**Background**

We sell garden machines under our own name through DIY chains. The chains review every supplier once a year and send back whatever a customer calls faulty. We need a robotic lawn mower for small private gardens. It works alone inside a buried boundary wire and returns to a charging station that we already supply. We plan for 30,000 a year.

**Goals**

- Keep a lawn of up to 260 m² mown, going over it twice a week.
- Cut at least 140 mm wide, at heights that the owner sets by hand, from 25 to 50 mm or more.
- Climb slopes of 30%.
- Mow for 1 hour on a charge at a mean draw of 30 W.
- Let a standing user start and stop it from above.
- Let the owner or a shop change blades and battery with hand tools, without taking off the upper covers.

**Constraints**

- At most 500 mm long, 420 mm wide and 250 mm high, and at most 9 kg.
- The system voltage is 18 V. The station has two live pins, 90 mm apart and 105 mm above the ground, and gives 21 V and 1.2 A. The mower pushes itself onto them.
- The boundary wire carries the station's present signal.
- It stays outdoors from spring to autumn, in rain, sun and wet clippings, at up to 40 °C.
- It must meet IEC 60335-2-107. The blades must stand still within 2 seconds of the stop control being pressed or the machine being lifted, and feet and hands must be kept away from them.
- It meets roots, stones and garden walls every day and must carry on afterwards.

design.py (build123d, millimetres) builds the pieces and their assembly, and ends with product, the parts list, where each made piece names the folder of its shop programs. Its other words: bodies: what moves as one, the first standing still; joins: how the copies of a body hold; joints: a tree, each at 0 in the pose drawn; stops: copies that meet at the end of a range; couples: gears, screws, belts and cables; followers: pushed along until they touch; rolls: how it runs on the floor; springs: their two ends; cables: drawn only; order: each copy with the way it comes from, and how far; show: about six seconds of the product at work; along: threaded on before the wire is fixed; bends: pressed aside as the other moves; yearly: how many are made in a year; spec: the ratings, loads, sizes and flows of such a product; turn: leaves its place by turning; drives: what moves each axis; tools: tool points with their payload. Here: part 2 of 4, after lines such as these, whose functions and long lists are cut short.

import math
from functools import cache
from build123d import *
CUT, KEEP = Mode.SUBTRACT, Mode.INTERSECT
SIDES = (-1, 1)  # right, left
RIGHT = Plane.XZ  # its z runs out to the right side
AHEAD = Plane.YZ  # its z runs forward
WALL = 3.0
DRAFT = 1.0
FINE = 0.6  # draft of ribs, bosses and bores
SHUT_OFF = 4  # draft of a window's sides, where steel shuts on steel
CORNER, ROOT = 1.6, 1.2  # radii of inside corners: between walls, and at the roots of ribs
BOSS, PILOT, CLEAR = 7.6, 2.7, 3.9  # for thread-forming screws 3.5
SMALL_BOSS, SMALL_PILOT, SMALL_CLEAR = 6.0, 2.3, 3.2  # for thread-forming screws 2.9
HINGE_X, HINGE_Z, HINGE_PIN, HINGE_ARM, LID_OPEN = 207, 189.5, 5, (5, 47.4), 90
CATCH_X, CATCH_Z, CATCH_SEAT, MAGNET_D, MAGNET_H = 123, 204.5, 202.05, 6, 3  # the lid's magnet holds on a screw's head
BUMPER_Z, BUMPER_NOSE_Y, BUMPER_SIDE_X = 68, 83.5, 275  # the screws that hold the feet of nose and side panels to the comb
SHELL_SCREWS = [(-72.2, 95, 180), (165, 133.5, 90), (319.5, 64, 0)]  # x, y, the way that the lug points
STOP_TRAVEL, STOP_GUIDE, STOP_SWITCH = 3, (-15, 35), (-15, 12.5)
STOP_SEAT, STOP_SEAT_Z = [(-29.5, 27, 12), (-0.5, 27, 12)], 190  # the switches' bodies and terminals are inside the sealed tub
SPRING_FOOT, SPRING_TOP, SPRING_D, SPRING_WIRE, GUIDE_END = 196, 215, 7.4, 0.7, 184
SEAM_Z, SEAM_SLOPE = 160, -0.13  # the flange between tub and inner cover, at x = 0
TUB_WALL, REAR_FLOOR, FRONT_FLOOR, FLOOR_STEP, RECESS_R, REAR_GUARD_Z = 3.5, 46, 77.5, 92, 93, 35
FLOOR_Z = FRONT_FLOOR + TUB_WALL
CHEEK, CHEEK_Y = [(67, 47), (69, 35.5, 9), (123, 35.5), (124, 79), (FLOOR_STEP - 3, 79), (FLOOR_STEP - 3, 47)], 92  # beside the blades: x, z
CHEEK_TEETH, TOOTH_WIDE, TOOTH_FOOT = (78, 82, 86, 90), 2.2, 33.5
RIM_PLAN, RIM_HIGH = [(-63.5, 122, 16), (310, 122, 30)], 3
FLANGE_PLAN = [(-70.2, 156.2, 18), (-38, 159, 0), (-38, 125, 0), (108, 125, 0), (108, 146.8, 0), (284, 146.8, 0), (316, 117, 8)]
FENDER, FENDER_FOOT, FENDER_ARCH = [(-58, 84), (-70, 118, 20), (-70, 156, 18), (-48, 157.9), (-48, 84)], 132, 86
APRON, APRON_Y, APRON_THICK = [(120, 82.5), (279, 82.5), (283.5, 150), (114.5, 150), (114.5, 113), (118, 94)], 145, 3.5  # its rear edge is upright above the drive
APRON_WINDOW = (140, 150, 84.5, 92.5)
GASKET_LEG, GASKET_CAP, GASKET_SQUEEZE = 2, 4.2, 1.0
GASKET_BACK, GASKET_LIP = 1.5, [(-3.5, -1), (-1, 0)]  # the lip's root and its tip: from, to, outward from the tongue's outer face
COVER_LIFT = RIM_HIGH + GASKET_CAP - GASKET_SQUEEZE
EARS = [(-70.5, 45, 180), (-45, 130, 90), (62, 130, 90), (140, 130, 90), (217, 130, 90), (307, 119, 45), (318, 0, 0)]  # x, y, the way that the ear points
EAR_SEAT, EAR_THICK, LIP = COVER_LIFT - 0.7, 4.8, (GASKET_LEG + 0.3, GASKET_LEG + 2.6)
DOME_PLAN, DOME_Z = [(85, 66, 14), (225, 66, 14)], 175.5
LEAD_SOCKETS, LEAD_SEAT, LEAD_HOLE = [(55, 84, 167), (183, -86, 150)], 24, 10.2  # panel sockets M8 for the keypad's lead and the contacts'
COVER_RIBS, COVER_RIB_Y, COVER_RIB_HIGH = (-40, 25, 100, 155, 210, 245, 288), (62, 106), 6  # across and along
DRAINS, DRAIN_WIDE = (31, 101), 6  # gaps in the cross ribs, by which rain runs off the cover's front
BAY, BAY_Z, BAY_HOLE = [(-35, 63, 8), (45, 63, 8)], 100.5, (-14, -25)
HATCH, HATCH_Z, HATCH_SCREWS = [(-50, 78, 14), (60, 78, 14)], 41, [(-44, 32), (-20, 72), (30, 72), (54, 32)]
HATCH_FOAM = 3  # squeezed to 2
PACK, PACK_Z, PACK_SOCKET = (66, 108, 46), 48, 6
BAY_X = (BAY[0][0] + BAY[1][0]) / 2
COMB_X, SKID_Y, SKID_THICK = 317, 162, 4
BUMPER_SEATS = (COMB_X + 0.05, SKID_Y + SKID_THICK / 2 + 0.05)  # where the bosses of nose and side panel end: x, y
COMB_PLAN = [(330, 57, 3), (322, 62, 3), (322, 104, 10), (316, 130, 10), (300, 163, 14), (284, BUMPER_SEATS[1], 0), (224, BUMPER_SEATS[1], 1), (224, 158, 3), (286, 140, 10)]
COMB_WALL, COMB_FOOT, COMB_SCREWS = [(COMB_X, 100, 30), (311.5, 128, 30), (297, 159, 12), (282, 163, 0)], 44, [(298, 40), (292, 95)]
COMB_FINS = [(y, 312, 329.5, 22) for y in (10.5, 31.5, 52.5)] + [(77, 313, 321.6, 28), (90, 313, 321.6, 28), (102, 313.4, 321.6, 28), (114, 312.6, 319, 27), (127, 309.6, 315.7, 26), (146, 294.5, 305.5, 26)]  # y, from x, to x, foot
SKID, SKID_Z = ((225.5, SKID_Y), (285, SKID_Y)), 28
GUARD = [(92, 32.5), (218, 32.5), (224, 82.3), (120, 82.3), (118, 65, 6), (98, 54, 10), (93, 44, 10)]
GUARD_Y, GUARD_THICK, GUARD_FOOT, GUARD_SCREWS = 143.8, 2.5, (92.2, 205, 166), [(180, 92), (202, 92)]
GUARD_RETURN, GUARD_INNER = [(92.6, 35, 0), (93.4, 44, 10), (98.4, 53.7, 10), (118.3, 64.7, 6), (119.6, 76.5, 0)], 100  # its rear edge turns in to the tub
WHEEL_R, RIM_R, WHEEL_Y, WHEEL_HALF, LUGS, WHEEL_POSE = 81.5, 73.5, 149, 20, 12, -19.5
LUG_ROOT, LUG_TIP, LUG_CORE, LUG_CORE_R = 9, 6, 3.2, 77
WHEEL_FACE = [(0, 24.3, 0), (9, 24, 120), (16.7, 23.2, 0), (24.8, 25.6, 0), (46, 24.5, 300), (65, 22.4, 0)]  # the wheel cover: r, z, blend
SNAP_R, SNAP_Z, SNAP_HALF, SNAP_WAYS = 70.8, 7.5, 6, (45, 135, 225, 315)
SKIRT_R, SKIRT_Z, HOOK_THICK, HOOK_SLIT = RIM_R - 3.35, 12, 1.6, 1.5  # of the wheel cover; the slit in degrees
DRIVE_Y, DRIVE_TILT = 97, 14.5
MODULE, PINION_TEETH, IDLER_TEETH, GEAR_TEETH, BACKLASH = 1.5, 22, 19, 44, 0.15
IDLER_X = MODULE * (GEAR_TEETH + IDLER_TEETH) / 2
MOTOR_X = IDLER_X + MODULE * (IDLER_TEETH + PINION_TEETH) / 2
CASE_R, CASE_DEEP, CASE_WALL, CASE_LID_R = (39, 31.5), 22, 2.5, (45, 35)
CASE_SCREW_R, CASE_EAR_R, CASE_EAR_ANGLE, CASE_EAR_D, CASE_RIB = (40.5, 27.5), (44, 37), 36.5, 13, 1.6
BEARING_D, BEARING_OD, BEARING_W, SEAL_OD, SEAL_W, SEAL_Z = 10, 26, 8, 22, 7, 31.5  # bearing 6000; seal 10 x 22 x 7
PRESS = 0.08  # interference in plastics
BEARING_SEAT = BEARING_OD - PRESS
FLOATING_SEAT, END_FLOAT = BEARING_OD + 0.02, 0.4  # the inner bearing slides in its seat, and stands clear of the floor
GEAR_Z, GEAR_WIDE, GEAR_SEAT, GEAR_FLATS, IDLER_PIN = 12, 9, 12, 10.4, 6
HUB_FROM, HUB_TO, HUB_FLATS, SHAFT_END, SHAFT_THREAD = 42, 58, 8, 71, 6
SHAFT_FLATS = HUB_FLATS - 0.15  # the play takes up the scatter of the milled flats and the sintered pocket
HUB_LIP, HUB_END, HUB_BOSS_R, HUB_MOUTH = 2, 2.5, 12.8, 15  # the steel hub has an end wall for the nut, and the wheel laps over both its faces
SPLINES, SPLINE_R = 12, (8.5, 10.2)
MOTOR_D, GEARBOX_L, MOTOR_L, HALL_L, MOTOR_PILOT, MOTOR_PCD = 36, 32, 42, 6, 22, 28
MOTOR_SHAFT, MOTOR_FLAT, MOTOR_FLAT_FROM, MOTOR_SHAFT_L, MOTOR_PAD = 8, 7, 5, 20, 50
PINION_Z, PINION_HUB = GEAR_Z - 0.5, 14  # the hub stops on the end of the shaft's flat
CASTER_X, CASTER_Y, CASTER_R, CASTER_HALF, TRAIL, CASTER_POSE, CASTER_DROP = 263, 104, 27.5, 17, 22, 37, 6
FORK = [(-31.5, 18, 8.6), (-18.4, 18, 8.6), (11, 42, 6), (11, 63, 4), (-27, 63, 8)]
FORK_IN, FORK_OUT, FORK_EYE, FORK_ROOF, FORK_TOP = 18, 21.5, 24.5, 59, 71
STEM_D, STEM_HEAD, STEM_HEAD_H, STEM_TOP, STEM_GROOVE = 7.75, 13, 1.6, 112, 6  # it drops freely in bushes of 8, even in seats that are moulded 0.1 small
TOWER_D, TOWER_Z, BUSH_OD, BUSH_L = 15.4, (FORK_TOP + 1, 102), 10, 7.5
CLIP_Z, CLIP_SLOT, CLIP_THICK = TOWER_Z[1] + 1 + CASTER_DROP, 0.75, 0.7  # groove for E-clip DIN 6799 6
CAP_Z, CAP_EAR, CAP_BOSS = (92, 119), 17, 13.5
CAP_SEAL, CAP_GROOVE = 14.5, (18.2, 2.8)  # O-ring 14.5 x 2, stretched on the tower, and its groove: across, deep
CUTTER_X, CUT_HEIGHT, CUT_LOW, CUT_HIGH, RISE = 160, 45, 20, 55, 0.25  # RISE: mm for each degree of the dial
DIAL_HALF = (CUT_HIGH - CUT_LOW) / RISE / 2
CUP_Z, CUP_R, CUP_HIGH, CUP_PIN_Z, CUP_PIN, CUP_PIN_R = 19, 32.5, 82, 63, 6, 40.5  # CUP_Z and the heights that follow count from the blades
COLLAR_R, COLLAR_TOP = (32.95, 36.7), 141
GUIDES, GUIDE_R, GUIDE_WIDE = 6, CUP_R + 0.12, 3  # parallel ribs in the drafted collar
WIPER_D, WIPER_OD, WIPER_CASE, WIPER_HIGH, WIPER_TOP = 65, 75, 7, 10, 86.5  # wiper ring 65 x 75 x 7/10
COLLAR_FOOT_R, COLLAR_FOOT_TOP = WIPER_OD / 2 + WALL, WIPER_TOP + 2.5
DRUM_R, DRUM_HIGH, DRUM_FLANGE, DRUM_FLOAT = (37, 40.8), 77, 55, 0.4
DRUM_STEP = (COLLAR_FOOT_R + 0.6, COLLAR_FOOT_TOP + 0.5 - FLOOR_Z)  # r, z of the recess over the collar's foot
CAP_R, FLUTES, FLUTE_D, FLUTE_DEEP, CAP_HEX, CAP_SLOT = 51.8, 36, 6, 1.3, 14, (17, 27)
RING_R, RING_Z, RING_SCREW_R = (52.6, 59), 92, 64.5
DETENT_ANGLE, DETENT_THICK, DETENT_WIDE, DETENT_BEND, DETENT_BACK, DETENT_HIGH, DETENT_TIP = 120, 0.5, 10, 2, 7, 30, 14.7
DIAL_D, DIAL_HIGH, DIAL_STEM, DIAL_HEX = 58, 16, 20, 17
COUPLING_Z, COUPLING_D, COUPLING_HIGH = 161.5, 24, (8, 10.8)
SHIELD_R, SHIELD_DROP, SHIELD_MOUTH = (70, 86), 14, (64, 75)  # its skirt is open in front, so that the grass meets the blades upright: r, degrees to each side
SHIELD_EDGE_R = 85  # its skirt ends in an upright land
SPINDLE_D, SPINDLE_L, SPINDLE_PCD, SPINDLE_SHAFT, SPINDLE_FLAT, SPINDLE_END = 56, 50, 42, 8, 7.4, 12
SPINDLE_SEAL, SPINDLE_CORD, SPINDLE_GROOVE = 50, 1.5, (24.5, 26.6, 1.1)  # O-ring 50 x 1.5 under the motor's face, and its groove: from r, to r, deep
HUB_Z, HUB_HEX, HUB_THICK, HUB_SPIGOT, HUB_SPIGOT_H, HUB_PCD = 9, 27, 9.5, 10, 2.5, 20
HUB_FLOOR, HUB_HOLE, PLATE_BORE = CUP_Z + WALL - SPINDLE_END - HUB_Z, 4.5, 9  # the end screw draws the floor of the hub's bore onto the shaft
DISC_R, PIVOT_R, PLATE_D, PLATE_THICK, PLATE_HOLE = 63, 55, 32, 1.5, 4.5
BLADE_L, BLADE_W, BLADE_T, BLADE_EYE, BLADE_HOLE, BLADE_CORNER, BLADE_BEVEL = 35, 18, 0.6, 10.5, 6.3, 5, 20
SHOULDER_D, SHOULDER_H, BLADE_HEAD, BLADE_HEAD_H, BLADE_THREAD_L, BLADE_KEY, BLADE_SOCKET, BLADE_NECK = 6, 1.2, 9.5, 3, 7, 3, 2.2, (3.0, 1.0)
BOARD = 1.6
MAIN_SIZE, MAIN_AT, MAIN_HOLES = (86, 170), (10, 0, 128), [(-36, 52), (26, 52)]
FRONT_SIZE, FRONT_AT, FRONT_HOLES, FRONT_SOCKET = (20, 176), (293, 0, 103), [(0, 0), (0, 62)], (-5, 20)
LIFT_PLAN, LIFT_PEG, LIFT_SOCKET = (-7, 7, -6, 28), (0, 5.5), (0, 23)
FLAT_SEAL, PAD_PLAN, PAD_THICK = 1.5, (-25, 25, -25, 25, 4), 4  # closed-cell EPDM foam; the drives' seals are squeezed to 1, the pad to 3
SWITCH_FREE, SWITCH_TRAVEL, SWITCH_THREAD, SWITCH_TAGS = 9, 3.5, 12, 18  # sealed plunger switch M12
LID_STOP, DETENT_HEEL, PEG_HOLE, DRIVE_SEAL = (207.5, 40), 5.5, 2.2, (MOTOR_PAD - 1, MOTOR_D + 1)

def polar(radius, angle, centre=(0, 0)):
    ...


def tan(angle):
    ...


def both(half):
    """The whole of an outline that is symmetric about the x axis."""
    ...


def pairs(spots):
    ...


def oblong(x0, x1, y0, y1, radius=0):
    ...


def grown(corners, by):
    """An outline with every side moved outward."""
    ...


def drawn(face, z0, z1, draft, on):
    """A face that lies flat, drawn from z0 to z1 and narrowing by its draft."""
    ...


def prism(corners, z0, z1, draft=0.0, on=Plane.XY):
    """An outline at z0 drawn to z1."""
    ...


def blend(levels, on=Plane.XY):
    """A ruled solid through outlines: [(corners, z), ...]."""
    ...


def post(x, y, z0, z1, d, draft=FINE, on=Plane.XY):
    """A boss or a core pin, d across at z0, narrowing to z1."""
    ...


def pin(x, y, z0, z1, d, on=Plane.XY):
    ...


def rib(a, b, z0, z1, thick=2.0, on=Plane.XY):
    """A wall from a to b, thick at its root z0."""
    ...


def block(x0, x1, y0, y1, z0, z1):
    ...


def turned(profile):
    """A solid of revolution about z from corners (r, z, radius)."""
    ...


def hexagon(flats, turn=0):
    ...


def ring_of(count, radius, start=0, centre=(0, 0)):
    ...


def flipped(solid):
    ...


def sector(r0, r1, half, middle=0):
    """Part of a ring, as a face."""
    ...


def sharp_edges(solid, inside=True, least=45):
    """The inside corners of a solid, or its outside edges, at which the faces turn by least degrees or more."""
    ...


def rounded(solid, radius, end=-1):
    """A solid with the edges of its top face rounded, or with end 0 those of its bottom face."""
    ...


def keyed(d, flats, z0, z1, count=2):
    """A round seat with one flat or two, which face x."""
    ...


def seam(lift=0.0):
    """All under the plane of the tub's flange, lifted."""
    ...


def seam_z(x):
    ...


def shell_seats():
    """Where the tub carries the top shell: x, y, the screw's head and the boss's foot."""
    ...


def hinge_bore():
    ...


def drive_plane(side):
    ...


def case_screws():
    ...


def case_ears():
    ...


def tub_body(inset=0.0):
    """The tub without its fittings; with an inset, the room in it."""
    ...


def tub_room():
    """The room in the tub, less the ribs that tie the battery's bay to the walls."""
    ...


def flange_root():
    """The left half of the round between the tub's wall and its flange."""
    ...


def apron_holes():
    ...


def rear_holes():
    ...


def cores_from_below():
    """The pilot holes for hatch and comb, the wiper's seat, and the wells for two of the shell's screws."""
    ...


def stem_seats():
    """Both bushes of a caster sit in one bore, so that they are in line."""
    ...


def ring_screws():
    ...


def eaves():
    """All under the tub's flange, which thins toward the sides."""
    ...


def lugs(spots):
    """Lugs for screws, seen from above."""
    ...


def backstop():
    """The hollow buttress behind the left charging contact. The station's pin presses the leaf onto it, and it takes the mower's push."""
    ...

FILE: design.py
def make_tub():
    drive, casters = drive_plane(-1), pairs([(CASTER_X, CASTER_Y)])
    hollow = prism(grown([(x + 20 * (x > -50), y + 1.7 * (x > -50), *r) for x, y, *r in FENDER], -3.6), FENDER_FOOT - 1, 175, FINE) & eaves()
    fender = prism(FENDER, 172, FENDER_FOOT, FINE).cut(rounded(hollow.solid(), CORNER), pin(0, WHEEL_R, -200, -126, 2 * FENDER_ARCH, RIGHT))
    apron = rib((100, -APRON_Y), (290, -APRON_Y), 150, 80, APRON_THICK).fuse(block(90, 300, -APRON_Y, -130, 100, 150) - eaves()).solid()
    apron = apron.fillet(CORNER, sharp_edges(apron).sort_by(Axis.Y)[-1:]) & prism(APRON, APRON_Y - 5, 160, on=RIGHT)
    stays = [rib((x, -APRON_Y), (x, -119), 150, 104, 2.4) for x in (128, 190, 250)]
    seats = [post(x, y, -4, CASE_DEEP, BOSS + 1.8, on=drive) for x, y in case_ears()]
    bores = [pin(MOTOR_X, 0, -7, 0, MOTOR_D + 1, drive), *(post(x, y, CASE_DEEP, 0, PILOT + 0.1, on=drive) for x, y in case_ears()), *apron_holes()]
    inside = [prism(oblong(x, 200, 1.1 - CHEEK_Y, 0, 2 * CORNER), 30, z, DRAFT) for x, z in ((FLOOR_STEP, FRONT_FLOOR), (0, REAR_FLOOR))]
    cheek = (rib((60, 2 - CHEEK_Y), (130, 2 - CHEEK_Y), 80, 30, 7.4) & prism(CHEEK, 80, 100, on=RIGHT)).cut(*(rounded(room, CORNER) for room in inside))
    teeth = [rib((x - TOOTH_WIDE / 2, -CHEEK_Y), (x + TOOTH_WIDE / 2, -CHEEK_Y), TOOTH_FOOT + 3, TOOTH_FOOT, 2.2) for x in CHEEK_TEETH]
    side = [flange_root(), backstop(), flipped(fender), apron, cheek, *teeth, *stays, pin(MOTOR_X, 0, -4, -1, MOTOR_PAD, drive)]
    posts = [post(x, y, FRONT_FLOOR + 1, RING_Z, BOSS + 0.3) for x, y in ring_screws()]
    posts += [post(x + dx, y, FRONT_FLOOR + 1, CAP_Z[0], SMALL_BOSS + 0.3) for x, y in casters for dx in (-CAP_EAR, CAP_EAR)]
    posts += [post(FRONT_AT[0] + x, y, FRONT_FLOOR + 1, FRONT_AT[2], SMALL_BOSS + 0.5) for x, y in pairs(FRONT_HOLES)]
    posts += [post(MAIN_AT[0] + x, y, BAY_Z - 1, MAIN_AT[2], SMALL_BOSS + 0.5) for x, y in pairs(MAIN_HOLES)]
    posts += [post(x, y, z + 1, z + 13.5, BOSS + 0.3) for spots, z in ((HATCH_SCREWS, REAR_FLOOR), (COMB_SCREWS, FRONT_FLOOR)) for x, y in pairs(spots)]
    posts += [post(x, y, FRONT_FLOOR + 1, z, TOWER_D) for x, y in casters for z in TOWER_Z]
    ribs = [rib(polar(62, a, (CUTTER_X, 0)), polar(reach, a, (CUTTER_X, 0)), FRONT_FLOOR + 1, FLOOR_Z + 8) for s in SIDES for a, reach in ((s * 15, 152), (s * 58, 140), (s * 90, 118.5))]
    ribs += [rib((x - dx, y - dy), (x + dx, y + dy), FRONT_FLOOR + 1, CAP_Z[0], 2) for x, y in casters for dx, dy in ((CAP_EAR, 0), (0, 10))]  # they keep the caps' O-rings up
    pilots = [pin(x, y, FLOOR_Z - 0.8, RING_Z, PILOT) for x, y in ring_screws()]
    pilots += [pin(x + dx, y, FLOOR_Z, CAP_Z[0], SMALL_PILOT) for x, y in casters for dx in (-CAP_EAR, CAP_EAR)]
    pilots += [post(at[0] + x, y, at[2], at[2] - 20, SMALL_PILOT + 0.1) for at, holes in ((FRONT_AT, FRONT_HOLES), (MAIN_AT, MAIN_HOLES)) for x, y in pairs(holes)]
    low_pin = CUT_LOW + CUP_Z + CUP_PIN_Z
    guide = prism([(GUIDE_R, WIPER_TOP), (GUIDE_R + 2, WIPER_TOP), (GUIDE_R + 2, COLLAR_TOP), (GUIDE_R + 0.8, COLLAR_TOP), (GUIDE_R, COLLAR_TOP - 3)], -GUIDE_WIDE / 2, GUIDE_WIDE / 2, on=RIGHT)
    with BuildPart() as tub:
        add([tub_body(), *seats, *map(flipped, seats)])
        fillet(sharp_edges(tub.part).filter_by(GeomType.LINE, reverse=True), ROOT)
        add([prism(both(FLANGE_PLAN), 100, 180).fuse(*lugs(EARS + SHELL_SCREWS)) - eaves(), *side, *map(flipped, side)])
        add(seam(), mode=KEEP)
        add((prism(both(RIM_PLAN), 100, 180) & seam(RIM_HIGH)).cut(seam(-1), prism(grown(both(RIM_PLAN), -WALL), 90, 190)))  # the gasket's tongue
        add([post(x, y, seam_z(x) - 1.5, seam_z(x) + EAR_SEAT, BOSS - 0.2) for x, y, _ in pairs(EARS)])
        add([post(x, y, seam_z(x) - 1, high, BOSS + 4.6) if low > seam_z(x) else pin(x, y, low, high, BOSS - 0.2) for x, y, low, high in shell_seats()])
        add(tub_room(), mode=CUT)
        add([*posts, *ribs, *(post(CUTTER_X, 0, FRONT_FLOOR + 1, z, 2 * r) for z, r in ((COLLAR_TOP, COLLAR_R[1]), (COLLAR_FOOT_TOP, COLLAR_FOOT_R)))])
        add(post(CUTTER_X, 0, COLLAR_TOP + 1, FRONT_FLOOR - 1, 2 * (COLLAR_R[0] + (COLLAR_TOP + 1 - FRONT_FLOOR) * tan(FINE))), mode=CUT)
        add(prism(oblong(CUTTER_X - CUP_PIN / 2 - 0.65, CUTTER_X + CUP_PIN / 2 + 0.65, -45, 45), COLLAR_TOP + 1, low_pin - CUP_PIN / 2 - 0.5, FINE), mode=CUT)  # keyways of the motor cup
        add([at(CUTTER_X, turn=360 * k / GUIDES) * guide for k in range(GUIDES)])
        add(stem_seats(), mode=CUT)
        add([*pilots, *cores_from_below(), *bores, *map(flipped, bores), *rear_holes(), pin(*BAY_HOLE, BAY_Z - 5, BAY_Z + 1, 20)], mode=CUT)
        add([pin(x, y, low - 1, high + 1, CLEAR) for x, y, low, high in shell_seats()], mode=CUT)
        add([pin(x, y, seam_z(x) - 5, seam_z(x) + EAR_SEAT, PILOT) for x, y, _ in pairs(EARS)], mode=CUT)
    return tub.part


def make_gasket():
    """A silicone channel on the tub's tongue, with a lip that leans outward; drawn before the cover bends the lip down."""
    band = lambda by: prism(grown(both(RIM_PLAN), by), 100, 190) - prism(grown(both(RIM_PLAN), -WALL - by), 90, 200)
    outline = lambda by, lift: (prism(grown(both(RIM_PLAN), by), 100, 190) & seam(RIM_HIGH + lift)).faces().sort_by(Axis.Z)[-1].outer_wire()
    inner, outer = (Solid.make_loft([outline(root, GASKET_BACK), outline(tip, GASKET_CAP)], ruled=True) for root, tip in zip(*GASKET_LIP))
    with BuildPart() as gasket:
        add([band(GASKET_LEG) & seam(RIM_HIGH + GASKET_BACK), outer - inner])
        add([seam(0.5), band(0) & seam(RIM_HIGH)], mode=CUT)
    return gasket.part


def cover_body(inset=0.0):
    """All under the inner cover's plate, its dome and the seats of the sockets and the stop switches."""
    seats = [post(x, y, seam_z(x), z - inset, LEAD_SEAT - 2 * inset, DRAFT) for x, y, z in LEAD_SOCKETS]
    seats += [prism(grown(both(STOP_SEAT), -inset), SEAM_Z, STOP_SEAT_Z - inset, DRAFT)]
    return seam(COVER_LIFT + WALL - inset).fuse(prism(grown(both(DOME_PLAN), -inset), 125, DOME_Z - inset, 1.5), *seats)


def cover_cores():
    """Core pins that rise into the cover's bosses from below."""
    gx, gy = STOP_GUIDE
    return [*(post(gx, s * gy, 160, GUIDE_END - STOP_TRAVEL - 2, 5.2) for s in SIDES), post(CATCH_X, 0, DOME_Z - 5, CATCH_SEAT - 13, 4)]


def make_inner_cover():
    gx, gy = STOP_GUIDE
    rim = lambda by: prism(grown(both(RIM_PLAN), by), 100, 200)
    middle = COVER_LIFT + WALL / 2
    fittings = [post(gx, s * gy, seam_z(gx) + middle, SPRING_FOOT, 9.6) for s in SIDES]
    r, root, floor = SPRING_D / 2, seam_z(gx) + middle - SPRING_FOOT, GUIDE_END - STOP_TRAVEL
    cage = [(r, root), (r + 2.8, root), (r + 2.2, 5), (r + 0.9, 5), (r + 0.25, 3.5), (r + 0.2, 0)]
    fittings += [at(gx, s * gy, SPRING_FOOT, a) * prism(cage, -0.9, 0.9, on=RIGHT) for s in SIDES for a in (45, 135, 225, 315)]  # they keep the springs upright
    fittings += [post(CATCH_X, 0, DOME_Z - 1, CATCH_SEAT, BOSS), post(CUTTER_X, 0, DOME_Z - 1, DOME_Z + 3, DIAL_STEM + 9)]
    fittings += [rib((HINGE_X - 5.5, s * 56.5), (HINGE_X + 5.5, s * 56.5), DOME_Z - 1, HINGE_Z, 3) - hinge_bore() for s in SIDES]  # beds of the lid's pins
    fittings += [rib((x - 8, y), (x, y), DOME_Z - 1, DOME_Z + 6, 2.6) for x, y in pairs([LID_STOP])]
    fittings += [rib(polar(31, a, (CUTTER_X, 0)), polar(36, a, (CUTTER_X, 0)), DOME_Z - 1, DOME_Z + 0.6, 1.2) for a in range(-int(DIAL_HALF), int(DIAL_HALF) + 1, 20)]  # a tick for each 5 mm
    (inner, outer), short = COVER_RIB_Y, DOME_PLAN[0][0] - DRAIN_WIDE
    ribs = [rib((-52, y), (x1, y), 125, 185, 3) for x1, y in pairs([(290, outer), (short, inner), (short, 0)])]
    near, far = (y - DRAIN_WIDE / 2 for y in DRAINS)
    runs = [(-far, -near - DRAIN_WIDE), (-near, near), (near + DRAIN_WIDE, far)]
    guides = [at(gx, s * gy) * turned([(0, floor), (2.3, floor), (2.45, SPRING_FOOT - 0.5), (2.9, SPRING_FOOT), (0, SPRING_FOOT)]) for s in SIDES]
    guides += [prism(oblong(gx, gx + 7, s * gy - 0.95, s * gy + 0.95), SPRING_FOOT, floor, FINE) for s in SIDES]  # slits that drain them
    ribs += [rib((x, y0), (x, y1), seam_z(x), 185, 2.4) for x in COVER_RIBS for y0, y1 in runs]
    body, room = cover_body().solid(), cover_body(WALL).solid()
    room = room.fillet(ROOT, sharp_edges(room, inside=False).filter_by_position(Axis.Y, -100, 100).filter_by_position(Axis.X, -50, 250))
    with BuildPart() as cover:
        add([seam(COVER_LIFT + WALL), *(wall & seam(COVER_LIFT + WALL + COVER_RIB_HIGH) for wall in ribs)])
        fillet(sharp_edges(cover.part), ROOT)
        add(body.fillet(CORNER, sharp_edges(body)))
        add(rim(LIP[1]).fuse(*lugs(EARS)), mode=KEEP)
        add([room & rim(LIP[0]), seam(0.8), seam(COVER_LIFT) - rim(LIP[1])], mode=CUT)  # a lip is left to hang over the gasket
        add([pin(x, y, seam_z(x) - 2, seam_z(x) + EAR_SEAT, BOSS + 0.8) for x, y, _ in pairs(EARS)], mode=CUT)
        add([*fittings, *(pin(x, y, seam_z(x) + EAR_SEAT, seam_z(x) + EAR_SEAT + EAR_THICK, BOSS - 0.2) for x, y, _ in pairs(EARS))])
        add([*cover_cores(), *guides, post(CATCH_X, 0, CATCH_SEAT, CATCH_SEAT - 11, SMALL_PILOT + 0.1)], mode=CUT)
        add([pin(CUTTER_X, 0, DOME_Z - 5, DOME_Z + 4, DIAL_STEM + 0.3), *(pin(x, y, 100, 200, CLEAR) for x, y, _ in pairs(EARS))], mode=CUT)
        add([*(pin(x, y, z - 5, z + 1, LEAD_HOLE) for x, y, z in LEAD_SOCKETS), *(pin(x, y, STOP_SEAT_Z - 5, STOP_SEAT_Z + 1, SWITCH_THREAD + 0.2) for x, y in pairs([STOP_SWITCH]))], mode=CUT)
        add(pin(CUTTER_X, 0, DOME_Z + 0.4, DOME_Z + 4, DIAL_STEM + 3.2), mode=CUT)  # for O-ring 20 x 2
    return cover.part


def bumper_holes():
    """Through the comb: the two for the nose, and the one for the right panel."""
    return [pin(s * BUMPER_NOSE_Y, BUMPER_Z, COMB_X - 4, 400, CLEAR, AHEAD) for s in SIDES], pin(BUMPER_SIDE_X, BUMPER_Z, SKID_Y - 3, 240, CLEAR, RIGHT)


def make_comb():
    front, side = bumper_holes()
    top = FRONT_FLOOR - WALL + 0.5
    inner = [(x - 3.2 * (y < 150) - 2.4 * (150 < y < 160), y - 0.6 * (120 < y < 150) - 2.4 * (150 < y < 160) - 3.2 * (y > 160), r and r - 3) for x, y, r in COMB_WALL]
    strip = [*COMB_WALL, *inner[::-1], *((x, -y, r) for x, y, r in [*inner, *COMB_WALL[::-1]])]
    long_fins, short_fins = ([rib((x0, s * y), (x1, s * y), top, foot, 3.2) for y, x0, x1, foot in fins for s in SIDES] for fins in (COMB_FINS[:3], COMB_FINS[3:]))
    with BuildPart() as comb:
        add([block(215, 350, -180, 180, FRONT_FLOOR - WALL, FRONT_FLOOR), blend([(strip, top), (grown(strip, (COMB_FOOT - top) * tan(FINE)), COMB_FOOT)]), *long_fins])
        fillet(sharp_edges(comb.part), ROOT)
        add(prism(both(COMB_PLAN), 0, FRONT_FLOOR), mode=KEEP)
        add([block(BUMPER_SEATS[0], 330, s * BUMPER_NOSE_Y - 4.5, s * BUMPER_NOSE_Y + 4.5, 70, 80) for s in SIDES], mode=CUT)  # the nose's bosses pass here
        add(short_fins)
        skid = rib(*SKID, top, SKID_Z, SKID_THICK) - prism([(278, 27), (290, 27), (290, 46), (286, 44)], -200, 200, on=RIGHT)
        add([skid, flipped(skid)])
        add([*front, side, flipped(side), *(pin(x, y, 70, 80, CLEAR) for x, y in pairs(COMB_SCREWS))], mode=CUT)
    return comb.part


@cache
def make_right_guard():
    x0, x1, z0, z1 = APRON_WINDOW
    foot, top = GUARD[0][1], GUARD[2][1]
    with BuildPart() as guard:
        add(prism(oblong(80, 230, 20, 90), GUARD_Y, GUARD_Y + GUARD_THICK, on=RIGHT))
        add(prism([*GUARD_RETURN, *((x + 2.6, z - 1.4 * (r > 0), r) for x, z, r in GUARD_RETURN[::-1])], GUARD_Y + 1, GUARD_INNER, FINE, RIGHT))
        add(prism(oblong(*GUARD_FOOT[:2], foot + 0.1, foot + 3.1), GUARD_Y + 1, GUARD_FOOT[2], DRAFT, RIGHT))
        fillet(sharp_edges(guard.part), ROOT)
        add(prism(GUARD, GUARD_INNER, GUARD_FOOT[2], on=RIGHT), mode=KEEP)
        add(prism(oblong(125, 214, top - 3, 99, 1), GUARD_Y, GUARD_Y - GUARD_THICK, on=RIGHT))  # tongue behind the tub's apron
        add(prism(oblong((x0 + x1) / 2 - 1.2, (x0 + x1) / 2 + 1.2, z0 + 0.2, z1 - 0.2), GUARD_Y - 1, GUARD_Y + 2, on=RIGHT))  # lug in the apron's window
        add([post(x, z, GUARD_Y - 1, GUARD_Y - 12, BOSS + 0.2, on=RIGHT) for x, z in GUARD_SCREWS])
        add([rib((x, foot + 3), (x, top - 1), GUARD_Y + 1, GUARD_Y - 8, 1.8, RIGHT) for x in (128, 160, 190)])
        add([post(x, z, GUARD_Y - 13, GUARD_Y + 1, PILOT + 0.15, on=RIGHT) for x, z in GUARD_SCREWS], mode=CUT)
    return guard.part


def make_left_guard():
    with BuildPart() as guard:
        add(flipped(make_right_guard()))
    return guard.part


def make_hatch():
    top, (long, wide) = HATCH_Z + WALL, (size / 2 + 1.1 for size in PACK[:2])
    cradle = [((BAY_X + s * long, -30), (BAY_X + s * long, 30)) for s in SIDES] + [((BAY_X - 20, s * wide), (BAY_X + 20, s * wide)) for s in SIDES]
    with BuildPart() as hatch:
        add(prism(both(HATCH), top, HATCH_Z, 1.5))
        add([pin(x, y, top - 1, REAR_FLOOR, BOSS) for x, y in pairs(HATCH_SCREWS)])
        add([rib((BAY[0][0] + 5, y), (BAY[1][0] - 5, y), top - 1, PACK_Z) for y in (-45, -15, 15, 45)])
        add(prism(grown(both(BAY), -TUB_WALL - 0.3), top - 1, PACK_Z + 0.5, FINE) - prism(grown(both(BAY), -TUB_WALL - 2.2), PACK_Z + 1, top - 2, FINE))  # spigot inside the seal
        add([rib(a, b, top - 1, PACK_Z + 8, 2) for a, b in cradle])
        add([pin(x, y, HATCH_Z, REAR_FLOOR, CLEAR) for x, y in pairs(HATCH_SCREWS)], mode=CUT)
    return hatch.part


def hatch_seal_plans():
    return grown(both(BAY), 3.5), grown(both(BAY), -TUB_WALL - 0.2)


def make_hatch_seal():
    outer, inner = hatch_seal_plans()
    with BuildPart() as seal:
        add(prism(outer, 0, HATCH_FOAM))
        add(prism(inner, 0, HATCH_FOAM), mode=CUT)
    return seal.part


def make_battery_pad():
    with BuildPart() as pad:
        add(prism(oblong(*PAD_PLAN), 0, PAD_THICK))
    return pad.part


# ---- wheel drives
def case_plan(r0, r1):
    """Two circles, about the axle and the motor, and their tangents."""
    lean = math.degrees(math.acos((r0 - r1) / MOTOR_X))
    rear, front = [polar(r0, a) for a in (lean, 180, -lean)], [polar(r1, a, (MOTOR_X, 0)) for a in (-lean, 0, lean)]
    return Face(Wire([Edge.make_three_point_arc(*rear), Edge.make_line(rear[2], front[0]), Edge.make_three_point_arc(*front), Edge.make_line(front[2], rear[0])]))


def case_body(inset=0.0):
    return drawn(case_plan(*(r - inset for r in CASE_R)), CASE_DEEP, inset * WALL / CASE_WALL, DRAFT, Plane.XY)


def make_gear_housing(seat=FLOATING_SEAT):
    """It is moulded with a smaller seat, which is then bored."""
    mouth = BEARING_OD / 2 + 0.6
    outer, inner = case_screws()[:4], case_screws()[4:]
    with BuildPart() as housing:
        add([case_body(), *(post(x, y, CASE_DEEP, 0, SMALL_BOSS + 0.8) for x, y in outer)])
        add(case_body(CASE_WALL), mode=CUT)
        add([post(0, 0, 1, WALL + BEARING_W, BEARING_OD + 5.5), post(IDLER_X, 0, 1, GEAR_Z - 0.7, IDLER_PIN + 5), *(post(x, y, 1, CASE_DEEP, SMALL_BOSS + 0.4) for x, y in inner)])
        add([rib(polar(14.5, a), polar(CASE_R[0] - 2, a), 1, GEAR_Z - 3, 1.8) for a in (45, 100, 180, -100, -45)])
        fillet(sharp_edges(housing.part), ROOT)
        add(turned([(0, WALL - 0.8), (9.5, WALL - 0.8), (9.5, WALL - END_FLOAT), (seat / 2, WALL - END_FLOAT), (seat / 2, 11.1 - mouth + seat / 2), (mouth, 11.1), (0, 11.1)]), mode=CUT)  # seat of bearing 6000
        add([pin(IDLER_X, 0, 2, GEAR_Z, IDLER_PIN - PRESS / 2), pin(MOTOR_X, 0, 0, WALL, MOTOR_PILOT + 0.1), *(pin(x, y, 0, WALL, 3.3) for x, y in ring_of(4, MOTOR_PCD / 2, 45, (MOTOR_X, 0)))], mode=CUT)
        add([post(x, y, CASE_DEEP, WALL, SMALL_PILOT + 0.1) for x, y in case_screws()], mode=CUT)
    return housing.part


def make_gear_cover(seat=BEARING_SEAT):
    """Its spigot and the idler's pin locate it on the housing."""
    mouth, inside = BEARING_OD / 2 + 0.6, CASE_R[0] - CASE_WALL - 0.15
    top, motor, snout = CASE_WALL + CASE_RIB, (MOTOR_X, 0), SEAL_Z + SEAL_W + 0.5 - CASE_DEEP
    spokes = [rib(polar(5, a, motor), polar(CASE_LID_R[1] - 3, a, motor), 1, top, 1.2) for a in range(15, 360, 30) if abs(a - 180) > 20]
    with BuildPart() as cover:
        add([drawn(case_plan(*CASE_LID_R), 0, CASE_WALL, 0, Plane.XY), *(pin(x, y, 0, CASE_WALL, CASE_EAR_D) for x, y in case_ears())])
        add(turned([(0, 1), (16.2, 1), (16, BEARING_W + 1), (14.1, BEARING_W + 3), (14, snout), (0, snout)]))
        fillet(sharp_edges(cover.part).filter_by(GeomType.CIRCLE).sort_by(Axis.Z)[0], ROOT)
        add([Location((*motor, 0)) * turned([(r - 0.7, 1), (r + 0.7, 1), (r + 0.6, top + 0.05), (r - 0.6, top + 0.05)]) for r in (20, CASE_LID_R[1] - 2.8)])
        add([*spokes, Solid.extrude(sector(inside - 1.3, inside, 90, 180), (0, 0, -1.5)), post(*motor, 1, top + 0.3, 12, 10), post(IDLER_X, 0, 1, top + 0.3, IDLER_PIN + 5, 10)])
        add([prism([(15, 1), (CASE_LID_R[0] - 4, 1), (CASE_LID_R[0] - 4, 3.5), (15, 8)], -0.9, 0.9, on=RIGHT).rotate(Axis.Z, a) for a in (30, 105, 160, -160, -105, -30)])
        add([pin(x, y, CASE_WALL, top + 1, 7.6) for x, y in case_screws()] + [pin(x, y, CASE_WALL, top + 1, 8.6) for x, y in case_ears()], mode=CUT)
        add(turned([(0, -0.1), (mouth, -0.1), (seat / 2, mouth - seat / 2 - 0.1), (seat / 2, BEARING_W), (9.5, BEARING_W), (9.5, SEAL_Z - CASE_DEEP), (SEAL_OD / 2, SEAL_Z - CASE_DEEP),
                    (SEAL_OD / 2, snout - 0.5), (SEAL_OD / 2 + 0.3, snout + 0.1), (0, snout + 0.1)]), mode=CUT)  # seats of bearing 6000 and of the seal
        add([pin(IDLER_X, 0, 0, 2.3, IDLER_PIN + 0.1), *(pin(x, y, 0, top, SMALL_CLEAR) for x, y in case_screws()), *(pin(x, y, 0, top, CLEAR) for x, y in case_ears())], mode=CUT)
    return cover.part


def gear_face(teeth, start=0.0):
    """Involute teeth of 20 degrees; one points at the angle start."""
    pitch = MODULE * teeth / 2
    base, root, tip = pitch * math.cos(math.radians(20)), pitch - 1.25 * MODULE, pitch + MODULE
    unwound = lambda r: math.tan(a := math.acos(min(base / r, 1))) - a
    half = lambda r: math.degrees((math.pi * MODULE / 2 - BACKLASH) / (2 * pitch) + unwound(pitch) - unwound(r))
    low, edges = max(base, root + 0.3), []
    for k in range(teeth):
        spot = lambda r, side, on=0: polar(r, start + 360 * (k + on) / teeth + side * half(max(r, low)))
        edges += [Edge.make_three_point_arc(*(spot(r, side) for r in (low, pitch, tip))) for side in SIDES]
        edges += [Edge.make_line(spot(tip, -1), spot(tip, 1)), Edge.make_three_point_arc(spot(low, 1), spot(root, 0, 0.5), spot(low, -1, 1))]
    face = Face(Wire(edges))
    return face if face.normal_at().Z > 0 else -face


def pinion_bores(z0, z1):
    return [keyed(MOTOR_SHAFT + 0.08, MOTOR_FLAT + 0.08, z0, z1, 1)]


def pinion_hub(z0, z1):
    return pin(0, 0, z0, z1, PINION_HUB)


def make_pinion():
    foot, r = MOTOR_FLAT_FROM - PINION_Z, MOTOR_SHAFT / 2
    with BuildPart() as pinion:
        extrude(gear_face(PINION_TEETH, 180 / PINION_TEETH), GEAR_WIDE)
        add(pinion_hub(foot, 0))
        add([*pinion_bores(foot, GEAR_WIDE), turned([(0, foot), (r + 0.6, foot), (r - 0.2, foot + 0.5), (0, foot + 0.5)])], mode=CUT)
    return pinion.part


def idler_bores(z0, z1):
    return [pin(0, 0, z0, z1, IDLER_PIN + 0.06)]


def make_idler():
    with BuildPart() as idler:
        extrude(gear_face(IDLER_TEETH), GEAR_WIDE + 1)
        add(idler_bores(0, GEAR_WIDE + 1), mode=CUT)
    return idler.part


def gear_bores(z0, z1):
    return [keyed(GEAR_SEAT, GEAR_FLATS, z0, z1), *(pin(x, y, z0, z1, 10) for x, y in ring_of(6, 19))]


def make_output_gear():
    with BuildPart() as gear:
        extrude(gear_face(GEAR_TEETH, -WHEEL_POSE), GEAR_WIDE)
        add(gear_bores(0, GEAR_WIDE), mode=CUT)
    return gear.part


def shaft_profile():
    """Radius and z from the threaded end to the inner end. The nut clamps the end wall of the wheel's steel hub onto the shoulder."""
    thread, journal, seat, inner = SHAFT_THREAD / 2, BEARING_D / 2 + 0.003, GEAR_SEAT / 2 + 0.015, WALL + BEARING_W
    return [(thread - 0.8, SHAFT_END), (thread, SHAFT_END - 0.8), (thread, HUB_TO + 2.2), (thread - 0.7, HUB_TO + 2.2), (thread - 0.7, HUB_TO), (journal - 0.5, HUB_TO), (journal, HUB_TO - 1.5),
            (journal, CASE_DEEP), (seat, CASE_DEEP), (seat, inner + 0.4), (seat - 0.4, inner), (journal, inner), (journal, WALL + 0.5), (journal - 0.5, WALL)]


def make_wheel_shaft():
    with BuildPart() as shaft:
        add(turned([(0, SHAFT_END), *shaft_profile(), (0, WALL)]))
        add([block(s * 5.5 + s * flats / 2 - 5.5, s * 5.5 + s * flats / 2 + 5.5, -8, 8, z0, z1) for s in SIDES for flats, z0, z1 in ((GEAR_FLATS, GEAR_Z - 2, GEAR_Z + GEAR_WIDE), (SHAFT_FLATS, HUB_FROM, HUB_TO))], mode=CUT)
    return shaft.part


def make_drive_seal():
    with BuildPart() as seal:
        with BuildSketch():
            Circle(DRIVE_SEAL[0] / 2)
            Circle(DRIVE_SEAL[1] / 2, mode=CUT)
        extrude(amount=FLAT_SEAL)
    return seal.part


def on_wheel(z):
    """A height of the drive, counted from the wheel's middle."""
    return DRIVE_Y + z - WHEEL_Y


def hub_faces():
    return on_wheel(HUB_FROM + HUB_LIP), on_wheel(HUB_TO + HUB_END)


def spline_plan():
    root, tip = SPLINE_R
    return [polar(r, 360 * (k + part) / SPLINES) for k in range(SPLINES) for r, part in ((root, -0.3), (tip, -0.16), (tip, 0.16), (root, 0.3))]


def hub_pocket(z0, z1):
    return keyed(BEARING_D + 0.05, HUB_FLATS, z0, z1)


def hub_bores(z0, z1):
    return [pin(0, 0, z0, z1, SHAFT_THREAD + 0.4)]


def make_wheel_hub():
    foot, top = hub_faces()
    with BuildPart() as hub:
        add(prism(spline_plan(), foot, top))
        add([hub_pocket(foot, on_wheel(HUB_TO)), *hub_bores(foot, top), turned([(0, foot), (BEARING_D / 2 + 0.6, foot), (HUB_FLATS / 2 - 0.2, foot + 1.2), (0, foot + 1.2)])], mode=CUT)
    return hub.part

def lug_angles(row):
    """Row 1 is the outer one; the inner row stands between."""
    return [360 * (k + (row < 0) / 2) / LUGS for k in range(LUGS)]


def lug_cores(row):
    return [post(*polar(LUG_CORE_R, a), 0, row * (WHEEL_HALF - 3), LUG_CORE) for a in lug_angles(row)]


def snap_pockets():
    """Windows through the web, which leave ledges in the rim for the barbs of the wheel cover."""
    foot, ledge = -WHEEL_HALF - 1, SNAP_Z + 0.8
    half = polar(SNAP_R, SNAP_HALF + 0.6)[1] + (ledge - foot) * tan(SHUT_OFF)
    pocket = post(0, 0, foot, ledge, 2 * (SNAP_R + 0.55)) & prism(oblong(SNAP_R - 6.5, WHEEL_R, -half, half), foot, ledge, SHUT_OFF)
    return [pocket.rotate(Axis.Z, a) for a in SNAP_WAYS]


def make_drive_wheel():
    half, lean, bore, web = WHEEL_HALF, WHEEL_HALF * tan(DRAFT), RIM_R - 3.4, 1.6
    foot, top = hub_faces()
    hub_from, hub_to, boss = foot - HUB_LIP, top + HUB_LIP, HUB_BOSS_R
    lug = [(RIM_R - 1.5, -LUG_ROOT / 2), (WHEEL_R - 0.05, -LUG_TIP / 2, 1), (WHEEL_R - 0.05, LUG_TIP / 2, 1), (RIM_R - 1.5, LUG_ROOT / 2)]
    with BuildPart() as wheel:
        add(turned([(0, hub_to), (boss - 0.2, hub_to), (boss, web), (bore, web), (bore + 0.2, half - 0.6), (bore + 0.6, half),
                    (RIM_R - lean, half), (RIM_R, 0), (RIM_R - lean, -half), (bore + lean, -half), (bore, -web), (boss, -web), (boss - 0.2, hub_from), (0, hub_from)]))
        add([rib(polar(boss - 1, a), polar(bore + 1, a), 0, z, 2.2) for z in (hub_to, hub_from) for a in range(0, 360, 30)])
        add(turned([(42.7, hub_from), (44.3, hub_from), (44.5, 0), (44.3, hub_to), (42.7, hub_to), (42.5, 0)]))
        fillet(sharp_edges(wheel.part), ROOT)
        add([prism(lug, 0, row * half, FINE).rotate(Axis.Z, a) for row in SIDES for a in lug_angles(row)])
        add([*lug_cores(1), *lug_cores(-1), *snap_pockets(), prism(spline_plan(), foot, top), pin(0, 0, hub_from, hub_to, HUB_MOUTH)], mode=CUT)
    return wheel.part


def wheel_cover_section(inset=0.0):
    """The dished face from the middle out: r, z."""
    return [(r, z - inset, blend_r) for r, z, blend_r in WHEEL_FACE]


def make_wheel_cover():
    """Four hooks are slit free of the skirt and bend from the face; their catches slope, so that the cover can be prised off."""
    r, half, foot = SKIRT_R, WHEEL_HALF, SNAP_Z - 3
    slot = Solid.extrude(sector(r - 4, r + 1, SNAP_HALF + HOOK_SLIT), (0, 0, half - 0.8))
    hook = turned([(r - HOOK_THICK + 0.1, foot), (r - 0.3, foot), (SNAP_R, SNAP_Z - 0.4), (SNAP_R, SNAP_Z + 0.1), (r - 0.05, SNAP_Z + 0.8), (r - 0.05, half), (r - HOOK_THICK - 0.1, half)])
    with BuildPart() as cover:
        add(turned([*wheel_cover_section(), (SNAP_R + 0.7, half + 0.8), (SNAP_R + 0.7, half), (r, half), (r - 0.1, SKIRT_Z), (r - 1.6, SKIRT_Z), (r - 2, half - 0.8), *wheel_cover_section(2.4)[::-1]]))
        add([slot.rotate(Axis.Z, a) for a in SNAP_WAYS], mode=CUT)
        add([(hook & Solid.extrude(sector(60, 80, SNAP_HALF), (0, 0, half))).rotate(Axis.Z, a) for a in SNAP_WAYS])
    return cover.part


# ---- casters
def fork_gap(wide=60):
    return prism(oblong(-wide, wide, -FORK_IN - 17.5 * tan(FINE), FORK_IN + 17.5 * tan(FINE)), CASTER_R - 17.5, FORK_ROOF, FINE)


def make_caster_fork():
    with BuildPart() as fork:
        add([prism(FORK, 0, s * FORK_OUT, DRAFT, RIGHT) for s in SIDES])
        add([post(-TRAIL, CASTER_R, s * (FORK_OUT - 1), s * FORK_EYE, 15.5, 5, RIGHT) for s in SIDES])
        add(pin(0, 0, FORK_ROOF, FORK_TOP, STEM_D + 7))
        add([fork_gap(), pin(0, 0, FORK_ROOF, FORK_TOP, STEM_D - 0.02), pin(-TRAIL, CASTER_R, -30, 30, 4.2, RIGHT), pin(-TRAIL, CASTER_R, FORK_OUT, 30, 10, RIGHT),
             prism([(x - TRAIL, z + CASTER_R) for x, z in hexagon(7.2)], -FORK_OUT, -30, on=RIGHT)], mode=CUT)
    return fork.part


def make_caster_half():
    """Two of these are welded together; the dowels of each enter the other."""
    dowels = ring_of(2, 16, 30)
    with BuildPart() as half:
        add(Solid.make_sphere(CASTER_R) & block(-30, 30, -30, 30, 0, CASTER_HALF))
        fillet(half.edges().sort_by(Axis.Z)[-1], 4)
        add(Solid.make_sphere(CASTER_R - WALL) & block(-30, 30, -30, 30, 0, CASTER_HALF - WALL), mode=CUT)
        add([post(0, 0, CASTER_HALF - 1, 0, 12), pin(0, 0, CASTER_HALF - 1, FORK_IN - 0.4, 10)])
        add([rib(polar(5, a), polar(CASTER_R, a), CASTER_HALF - 2, 1, 1.8) & Solid.make_sphere(CASTER_R - 1.5) for a in range(30, 360, 60)])
        add([post(x, s * y, CASTER_HALF - 2, 0, 5.2) for x, y in dowels for s in SIDES])
        add([post(x, y, 1, -2.5, 2.6) for x, y in dowels])
        add([post(0, 0, 0, FORK_IN, 6.6), *(post(x, -y, 0, 8, 2.7) for x, y in dowels)], mode=CUT)
    return half.part


def stem_profile(groove=True):
    r, foot = STEM_D / 2, FORK_ROOF - STEM_HEAD_H
    neck = [(r, CLIP_Z), (STEM_GROOVE / 2, CLIP_Z), (STEM_GROOVE / 2, CLIP_Z + CLIP_SLOT), (r, CLIP_Z + CLIP_SLOT)]
    return [(0, foot), (STEM_HEAD / 2 - 0.4, foot), (STEM_HEAD / 2, foot + 0.4), (STEM_HEAD / 2, FORK_ROOF), (r, FORK_ROOF), *neck * groove, (r, STEM_TOP - 0.5), (r - 0.4, STEM_TOP), (0, STEM_TOP)]


def make_caster_stem():
    with BuildPart() as stem:
        add(turned(stem_profile()))
    return stem.part


def make_sensor_cap():
    foot, top = CAP_Z
    with BuildPart() as cap:
        add([prism(oblong(-CAP_EAR - 4, CAP_EAR + 4, -5, 5, 4), foot, foot + 2.5), post(0, 0, foot, top, TOWER_D + 4.8), post(0, CAP_BOSS, foot, top, SMALL_BOSS + 0.5), rib((0, 8.5), (0, CAP_BOSS), foot, top, 2.4)])
        add([pin(*LIFT_PEG, top - 1, top + 2.5, 2), post(0, 0, foot, foot + CAP_GROOVE[1] + 2, CAP_GROOVE[0] + 4.4)])
        add(post(0, 0, foot, foot + CAP_GROOVE[1], CAP_GROOVE[0], DRAFT), mode=CUT)
        add([post(0, 0, foot, top - 2, TOWER_D + 0.3), post(0, CAP_BOSS, top, top - 11, SMALL_PILOT + 0.1), *(pin(s * CAP_EAR, 0, foot, top, SMALL_CLEAR) for s in SIDES)], mode=CUT)
    return cap.part


# ---- height adjuster
def cup_room():
    """The round at its floor stays clear of the motor's face."""
    return rounded(post(0, 0, CUP_HIGH, WALL, 2 * (CUP_R - 2.4)), ROOT, 0)


def make_motor_cup():
    """Its outside is parallel, for the collar's guides and the wiper. The O-ring in its floor lies round the motor's pilot and screws."""
    r0, r1, deep = SPINDLE_GROOVE
    with BuildPart() as cup:
        add(turned([(0, 0), (CUP_R - 0.8, 0), (CUP_R, 1.5), (CUP_R, CUP_HIGH), (0, CUP_HIGH)]))
        add(pin(0, CUP_PIN_Z, -CUP_PIN_R, CUP_PIN_R, CUP_PIN, RIGHT))
        add([cup_room(), pin(0, 0, 0, WALL, MOTOR_PILOT + 0.2), *(pin(x, y, 0, WALL, 4.4) for x, y in ring_of(4, SPINDLE_PCD / 2, 45))], mode=CUT)
        add(post(0, 0, WALL, WALL - deep, 2 * r1, DRAFT) - post(0, 0, WALL - deep, WALL, 2 * r0, DRAFT), mode=CUT)
    return cup.part


def ramp(half, lift, top, lean):
    """What lies over one of the drum's two helical ramps; its ends lean out by lean."""
    middle = (CUT_LOW + CUT_HIGH) / 2 + CUP_Z + CUP_PIN_Z - FLOOR_Z + lift
    sections = []
    for k in range(-6, 7):
        angle = half * k / 6
        along, out = Vector(polar(1, 180 + angle)) * (lean * k / 6), Vector(polar(1, 90 + angle))
        low = [out * r + Vector(0, 0, middle - RISE * angle) for r in (DRUM_R[0] - 2, DRUM_R[1] + 2)]
        sections.append(Wire.make_polygon([*low, *(Vector(p.X, p.Y, top) + along for p in low[::-1])]))
    return Solid.make_loft(sections)


def pin_room():
    """How far the cup's pin reaches round the drum, in degrees, and how far a ramp lies from its middle."""
    r = DRUM_R[0] + 0.2
    return math.degrees(math.asin(CUP_PIN / 2 / r)), CUP_PIN / 2 * math.hypot(1, math.degrees(RISE) / r)


def make_height_drum():
    (inner, outer), lean, (reach, drop) = DRUM_R, DRUM_HIGH * tan(FINE), pin_room()
    wide, high = DRUM_STEP
    way = ramp(DIAL_HALF + reach, -drop, DRUM_HIGH + 2, 1.2)
    with BuildPart() as drum:
        add(turned([(inner, high), (wide - 0.15, high), (wide, 0), (DRUM_FLANGE, 0), (DRUM_FLANGE, WALL), (wide + WALL, WALL), (wide + WALL - 0.15, high + WALL),
                    (outer, high + WALL), (outer - lean, DRUM_HIGH), (inner + lean, DRUM_HIGH)]))
        add([way, way.rotate(Axis.Z, 180)], mode=CUT)
    return drum.part


def make_drum_cap():
    (inner, outer), top, (reach, drop) = DRUM_R, DRUM_HIGH + WALL, pin_room()
    lean = (DRUM_HIGH - WALL) * tan(FINE)
    wall = [(inner + lean, WALL), (outer - lean, WALL), (outer, DRUM_HIGH, CORNER), (outer + 2.5, DRUM_HIGH), (outer + 2.5, top - 1), (inner - 2.5, top - 1), (inner - 2.5, DRUM_HIGH), (inner, DRUM_HIGH, CORNER)]
    upper = ramp(DIAL_HALF + reach - 0.3, drop + 0.4, DRUM_HIGH + 2, 1.2) & turned(wall)
    flute = Solid.make_cylinder(FLUTE_D / 2, top, Plane((CAP_R + FLUTE_D / 2 - FLUTE_DEEP, 0, 2 * WALL + 0.5), z_dir=(-1.2 * tan(FINE), 0, 1)))
    with BuildPart() as cap:
        add(turned([(0, top), (CAP_R - lean - 1, top), (CAP_R - lean, top - 1), (CAP_R, 2 * WALL), (DRUM_FLANGE, 2 * WALL), (DRUM_FLANGE, WALL), (CAP_R - 3.4, WALL), (CAP_R - 3.4 - lean, DRUM_HIGH, CORNER), (0, DRUM_HIGH)]))
        add([upper, upper.rotate(Axis.Z, 180), prism(hexagon(CAP_HEX), top, top + 6, DRAFT)])
        add([flute.rotate(Axis.Z, 360 * k / FLUTES) for k in range(FLUTES)], mode=CUT)
        add([Location((0, 0, DRUM_HIGH - 1)) * Solid.extrude(sector(*CAP_SLOT, DIAL_HALF + 16, 180), (0, 0, 5)), post(0, 0, DRUM_HIGH, top + 6, 8.6)], mode=CUT)
    return cap.part


def make_drum_ring():
    (inner, outer), foot = RING_R, FLOOR_Z + 2 * WALL + DRUM_FLOAT - RING_Z
    ear = prism(oblong(inner + 1, RING_SCREW_R + 6, -7.5, 7.5, 3), 0, WALL)
    rails = [rib((RING_SCREW_R - 3, s * (DETENT_WIDE / 2 + 0.9)), (RING_SCREW_R + 3, s * (DETENT_WIDE / 2 + 0.9)), 1, WALL + 1.5, 1.5) for s in SIDES]  # they keep the detent spring straight
    with BuildPart() as ring:
        add(turned([(inner, WALL), (outer, WALL), (outer, 0), (inner + WALL, 0), (inner + WALL - 0.2, foot), (inner + 0.2, foot)]))
        add([*(ear.rotate(Axis.Z, a) for a in (0, 120, 240)), *rails])
        add([pin(x, y, 0, WALL, CLEAR) for x, y in ring_of(3, RING_SCREW_R)], mode=CUT)
    return ring.part


def detent_tip():
    """The spring's point, seen from above, from one edge of the strip to the other; the screw is at the origin."""
    return [(DETENT_TIP - 4.4, -DETENT_WIDE / 2), (DETENT_TIP + 0.8, 0, 2), (DETENT_TIP - 4.4, DETENT_WIDE / 2)]


def make_detent_spring():
    t = DETENT_THICK
    with BuildPart() as spring:
        with BuildSketch(Plane.XZ):
            with BuildLine():
                FilletPolyline((-DETENT_HEEL, t / 2), (DETENT_BACK, t / 2), (DETENT_BACK, DETENT_HIGH), (DETENT_TIP + 1, DETENT_HIGH), radius=DETENT_BEND + t / 2)
            trace(line_width=t)
        extrude(amount=DETENT_WIDE / 2, both=True)
        add(prism([(-DETENT_HEEL - 1, -DETENT_WIDE / 2), *detent_tip(), (-DETENT_HEEL - 1, DETENT_WIDE / 2)], -1, DETENT_HIGH + 1), mode=KEEP)
        add(pin(0, 0, -1, 1, CLEAR), mode=CUT)
    return spring.part


def make_dial():
    r, foot = DIAL_D / 2, COUPLING_Z + COUPLING_HIGH[0] - DOME_Z - 0.2
    with BuildPart() as dial:
        add(turned([(0, DIAL_HIGH), (r - 1.4, DIAL_HIGH, 3), (r, 0), (r - 3.2, 0), (r - 4.2, DIAL_HIGH - 2.6), (0, DIAL_HIGH - 2.6)]))
        add([post(0, 0, DIAL_HIGH - 1, foot + 2.9, DIAL_STEM + 0.3), prism(hexagon(DIAL_HEX), foot + 2.9, foot, FINE)])
        add([rib(polar(DIAL_STEM / 2 - 1, a), polar(r - 2.8, a), DIAL_HIGH - 1, 3.1, 1.8) for a in range(0, 360, 90)])
        add(post(0, 0, foot, DIAL_HIGH - 2.6, DIAL_HEX - 3.6), mode=CUT)
        add(post(0, 0, DIAL_HIGH - 2, foot, SMALL_BOSS + 0.5))
        fillet(sharp_edges(dial.part).filter_by(lambda edge: edge.center().Z > DIAL_HIGH / 2), ROOT)
        add([post(x, y, DIAL_HIGH + 1, 2, 10, 3) for x, y in ring_of(12, r + 3, 15)], mode=CUT)  # finger grips
        add(prism([(12, -3), (24, 0), (12, 3)], DIAL_HIGH - 1, DIAL_HIGH + 0.8))
        add(post(0, 0, foot, foot + 10, SMALL_PILOT + 0.1), mode=CUT)
    return dial.part


def make_dial_coupling():
    shoulder, top = COUPLING_HIGH
    with BuildPart() as coupling:
        add([post(0, 0, shoulder, z, COUPLING_D, DRAFT) for z in (0, top)])
        add([prism(hexagon(CAP_HEX + 0.4), 0, 6, DRAFT), prism(hexagon(DIAL_HEX + 0.25), top, shoulder, FINE), pin(0, 0, 0, top, SMALL_CLEAR)], mode=CUT)
    return coupling.part


# ---- cutter
def shield_section(lift=0.0):
    (flat, rim) = SHIELD_R
    return [(0, lift), (flat + lift * 0.4, lift, 12 + lift), (rim - WALL * 1.3 + lift * 1.3, -SHIELD_DROP)]


def make_blade_shield():
    with BuildPart() as shield:
        add(turned([*shield_section(), *shield_section(WALL)[::-1]]))
        add(post(0, 0, -SHIELD_DROP, WALL, 2 * SHIELD_EDGE_R, DRAFT), mode=KEEP)
        add(turned([(26.5, 1), (28.9, 1), (28.7, -5), (26.7, -5)]))  # labyrinth over the disc
        add(at(z=-SHIELD_DROP - 1) * Solid.extrude(sector(SHIELD_MOUTH[0], SHIELD_R[1] + 5, SHIELD_MOUTH[1]), (0, 0, 2 * SHIELD_DROP)), mode=CUT)
        add([pin(0, 0, -1, 4, 33), *(pin(x, y, -1, 4, 4.4) for x, y in ring_of(4, SPINDLE_PCD / 2, 45))], mode=CUT)
    return shield.part


def disc_section(lift=0.0):
    return [(0, HUB_Z - WALL + lift), (22, HUB_Z - WALL + lift, 20), (44, SHOULDER_H + lift, 20), (DISC_R, SHOULDER_H + lift)]


def make_cutting_disc():
    with BuildPart() as disc:
        add(turned([*disc_section(), *disc_section(WALL)[::-1]]))
        add([turned([(30.4, 5.5), (32.6, 5.5), (32.4, 13.5), (30.6, 13.5)]), *(post(x, y, SHOULDER_H + 1, HUB_Z, 11) for x, y in ring_of(3, PIVOT_R))])
        add([pin(0, 0, 0, 10, HUB_SPIGOT + 0.1), *(pin(x, y, 0, 10, 4.3) for x, y in hub_screws()), *(pin(x, y, 0, 10, 5) for x, y in ring_of(3, PIVOT_R))], mode=CUT)
    return disc.part


def hub_screws():
    return ring_of(3, HUB_PCD / 2, 60)


def hub_bore():
    """Radius and z from the lead-in down to the floor."""
    r = SPINDLE_SHAFT / 2
    return [(r + 0.4, HUB_THICK), (r, HUB_THICK - 0.4), (r, HUB_FLOOR)]


def make_blade_hub():
    with BuildPart() as hub:
        add([prism(hexagon(HUB_HEX, 30), 0, HUB_THICK), turned([(0, 0), (HUB_SPIGOT / 2, 0), (HUB_SPIGOT / 2, 0.4 - HUB_SPIGOT_H), (HUB_SPIGOT / 2 - 0.4, -HUB_SPIGOT_H), (0, -HUB_SPIGOT_H)])])
        add([turned([(0, HUB_THICK), *hub_bore(), (0, HUB_FLOOR)]), pin(0, 0, -5, 15, HUB_HOLE), *(pin(x, y, 0, 15, 4) for x, y in hub_screws()), pin(0, HUB_THICK / 2, 0, HUB_HEX, 4, AHEAD)], mode=CUT)
    return hub.part


def make_clamp_plate():
    with BuildPart() as plate:
        with BuildSketch():
            Circle(PLATE_D / 2)
            Circle(PLATE_BORE / 2, mode=CUT)
            with Locations(*hub_screws()):
                Circle(PLATE_HOLE / 2, mode=CUT)
        extrude(amount=PLATE_THICK)
    return plate.part


def blade_plan():
    half, heel = BLADE_W / 2, -BLADE_EYE
    return both([(heel, half - BLADE_CORNER), (heel + BLADE_CORNER, half), (BLADE_L + heel, half)])


def make_blade():
    half, run = BLADE_W / 2, 1 / tan(BLADE_BEVEL)
    with BuildPart() as blade:
        add(prism(blade_plan(), 0, BLADE_T))
        add([prism([(s * half, 0), (s * (half - run), 1), (s * half, 1)], -20, 30, on=AHEAD) for s in SIDES], mode=CUT)
        add(pin(0, 0, 0, BLADE_T, BLADE_HOLE), mode=CUT)
    return blade.part


def blade_screw_profile(blank=0.0):
    """With the blank's diameter, the screw before its thread and the relief are rolled."""
    tip, (neck, relief), thread = SHOULDER_H + BLADE_THREAD_L, BLADE_NECK, blank or 4
    root = [(blank / 2, SHOULDER_H)] if blank else [(neck / 2, SHOULDER_H), (neck / 2, SHOULDER_H + relief), (thread / 2, SHOULDER_H + relief)]
    return [(0, -BLADE_HEAD_H), (BLADE_HEAD / 2 - 1, -BLADE_HEAD_H), (BLADE_HEAD / 2, 1 - BLADE_HEAD_H), (BLADE_HEAD / 2, 0), (SHOULDER_D / 2, 0), (SHOULDER_D / 2, SHOULDER_H),
            *root, (thread / 2, tip - 0.4), (1.55, tip), (0, tip)]


def make_blade_screw():
    with BuildPart() as screw:
        add(turned(blade_screw_profile()))
        add(prism(hexagon(BLADE_KEY), -BLADE_HEAD_H, BLADE_SOCKET - BLADE_HEAD_H), mode=CUT)
    return screw.part


# ---- boards
def bare_board(plan, holes):
    with BuildPart() as board:
        add(prism(plan, 0, BOARD))
        add([pin(x, y, 0, BOARD, d) for x, y, d in holes], mode=CUT)
    return board.part
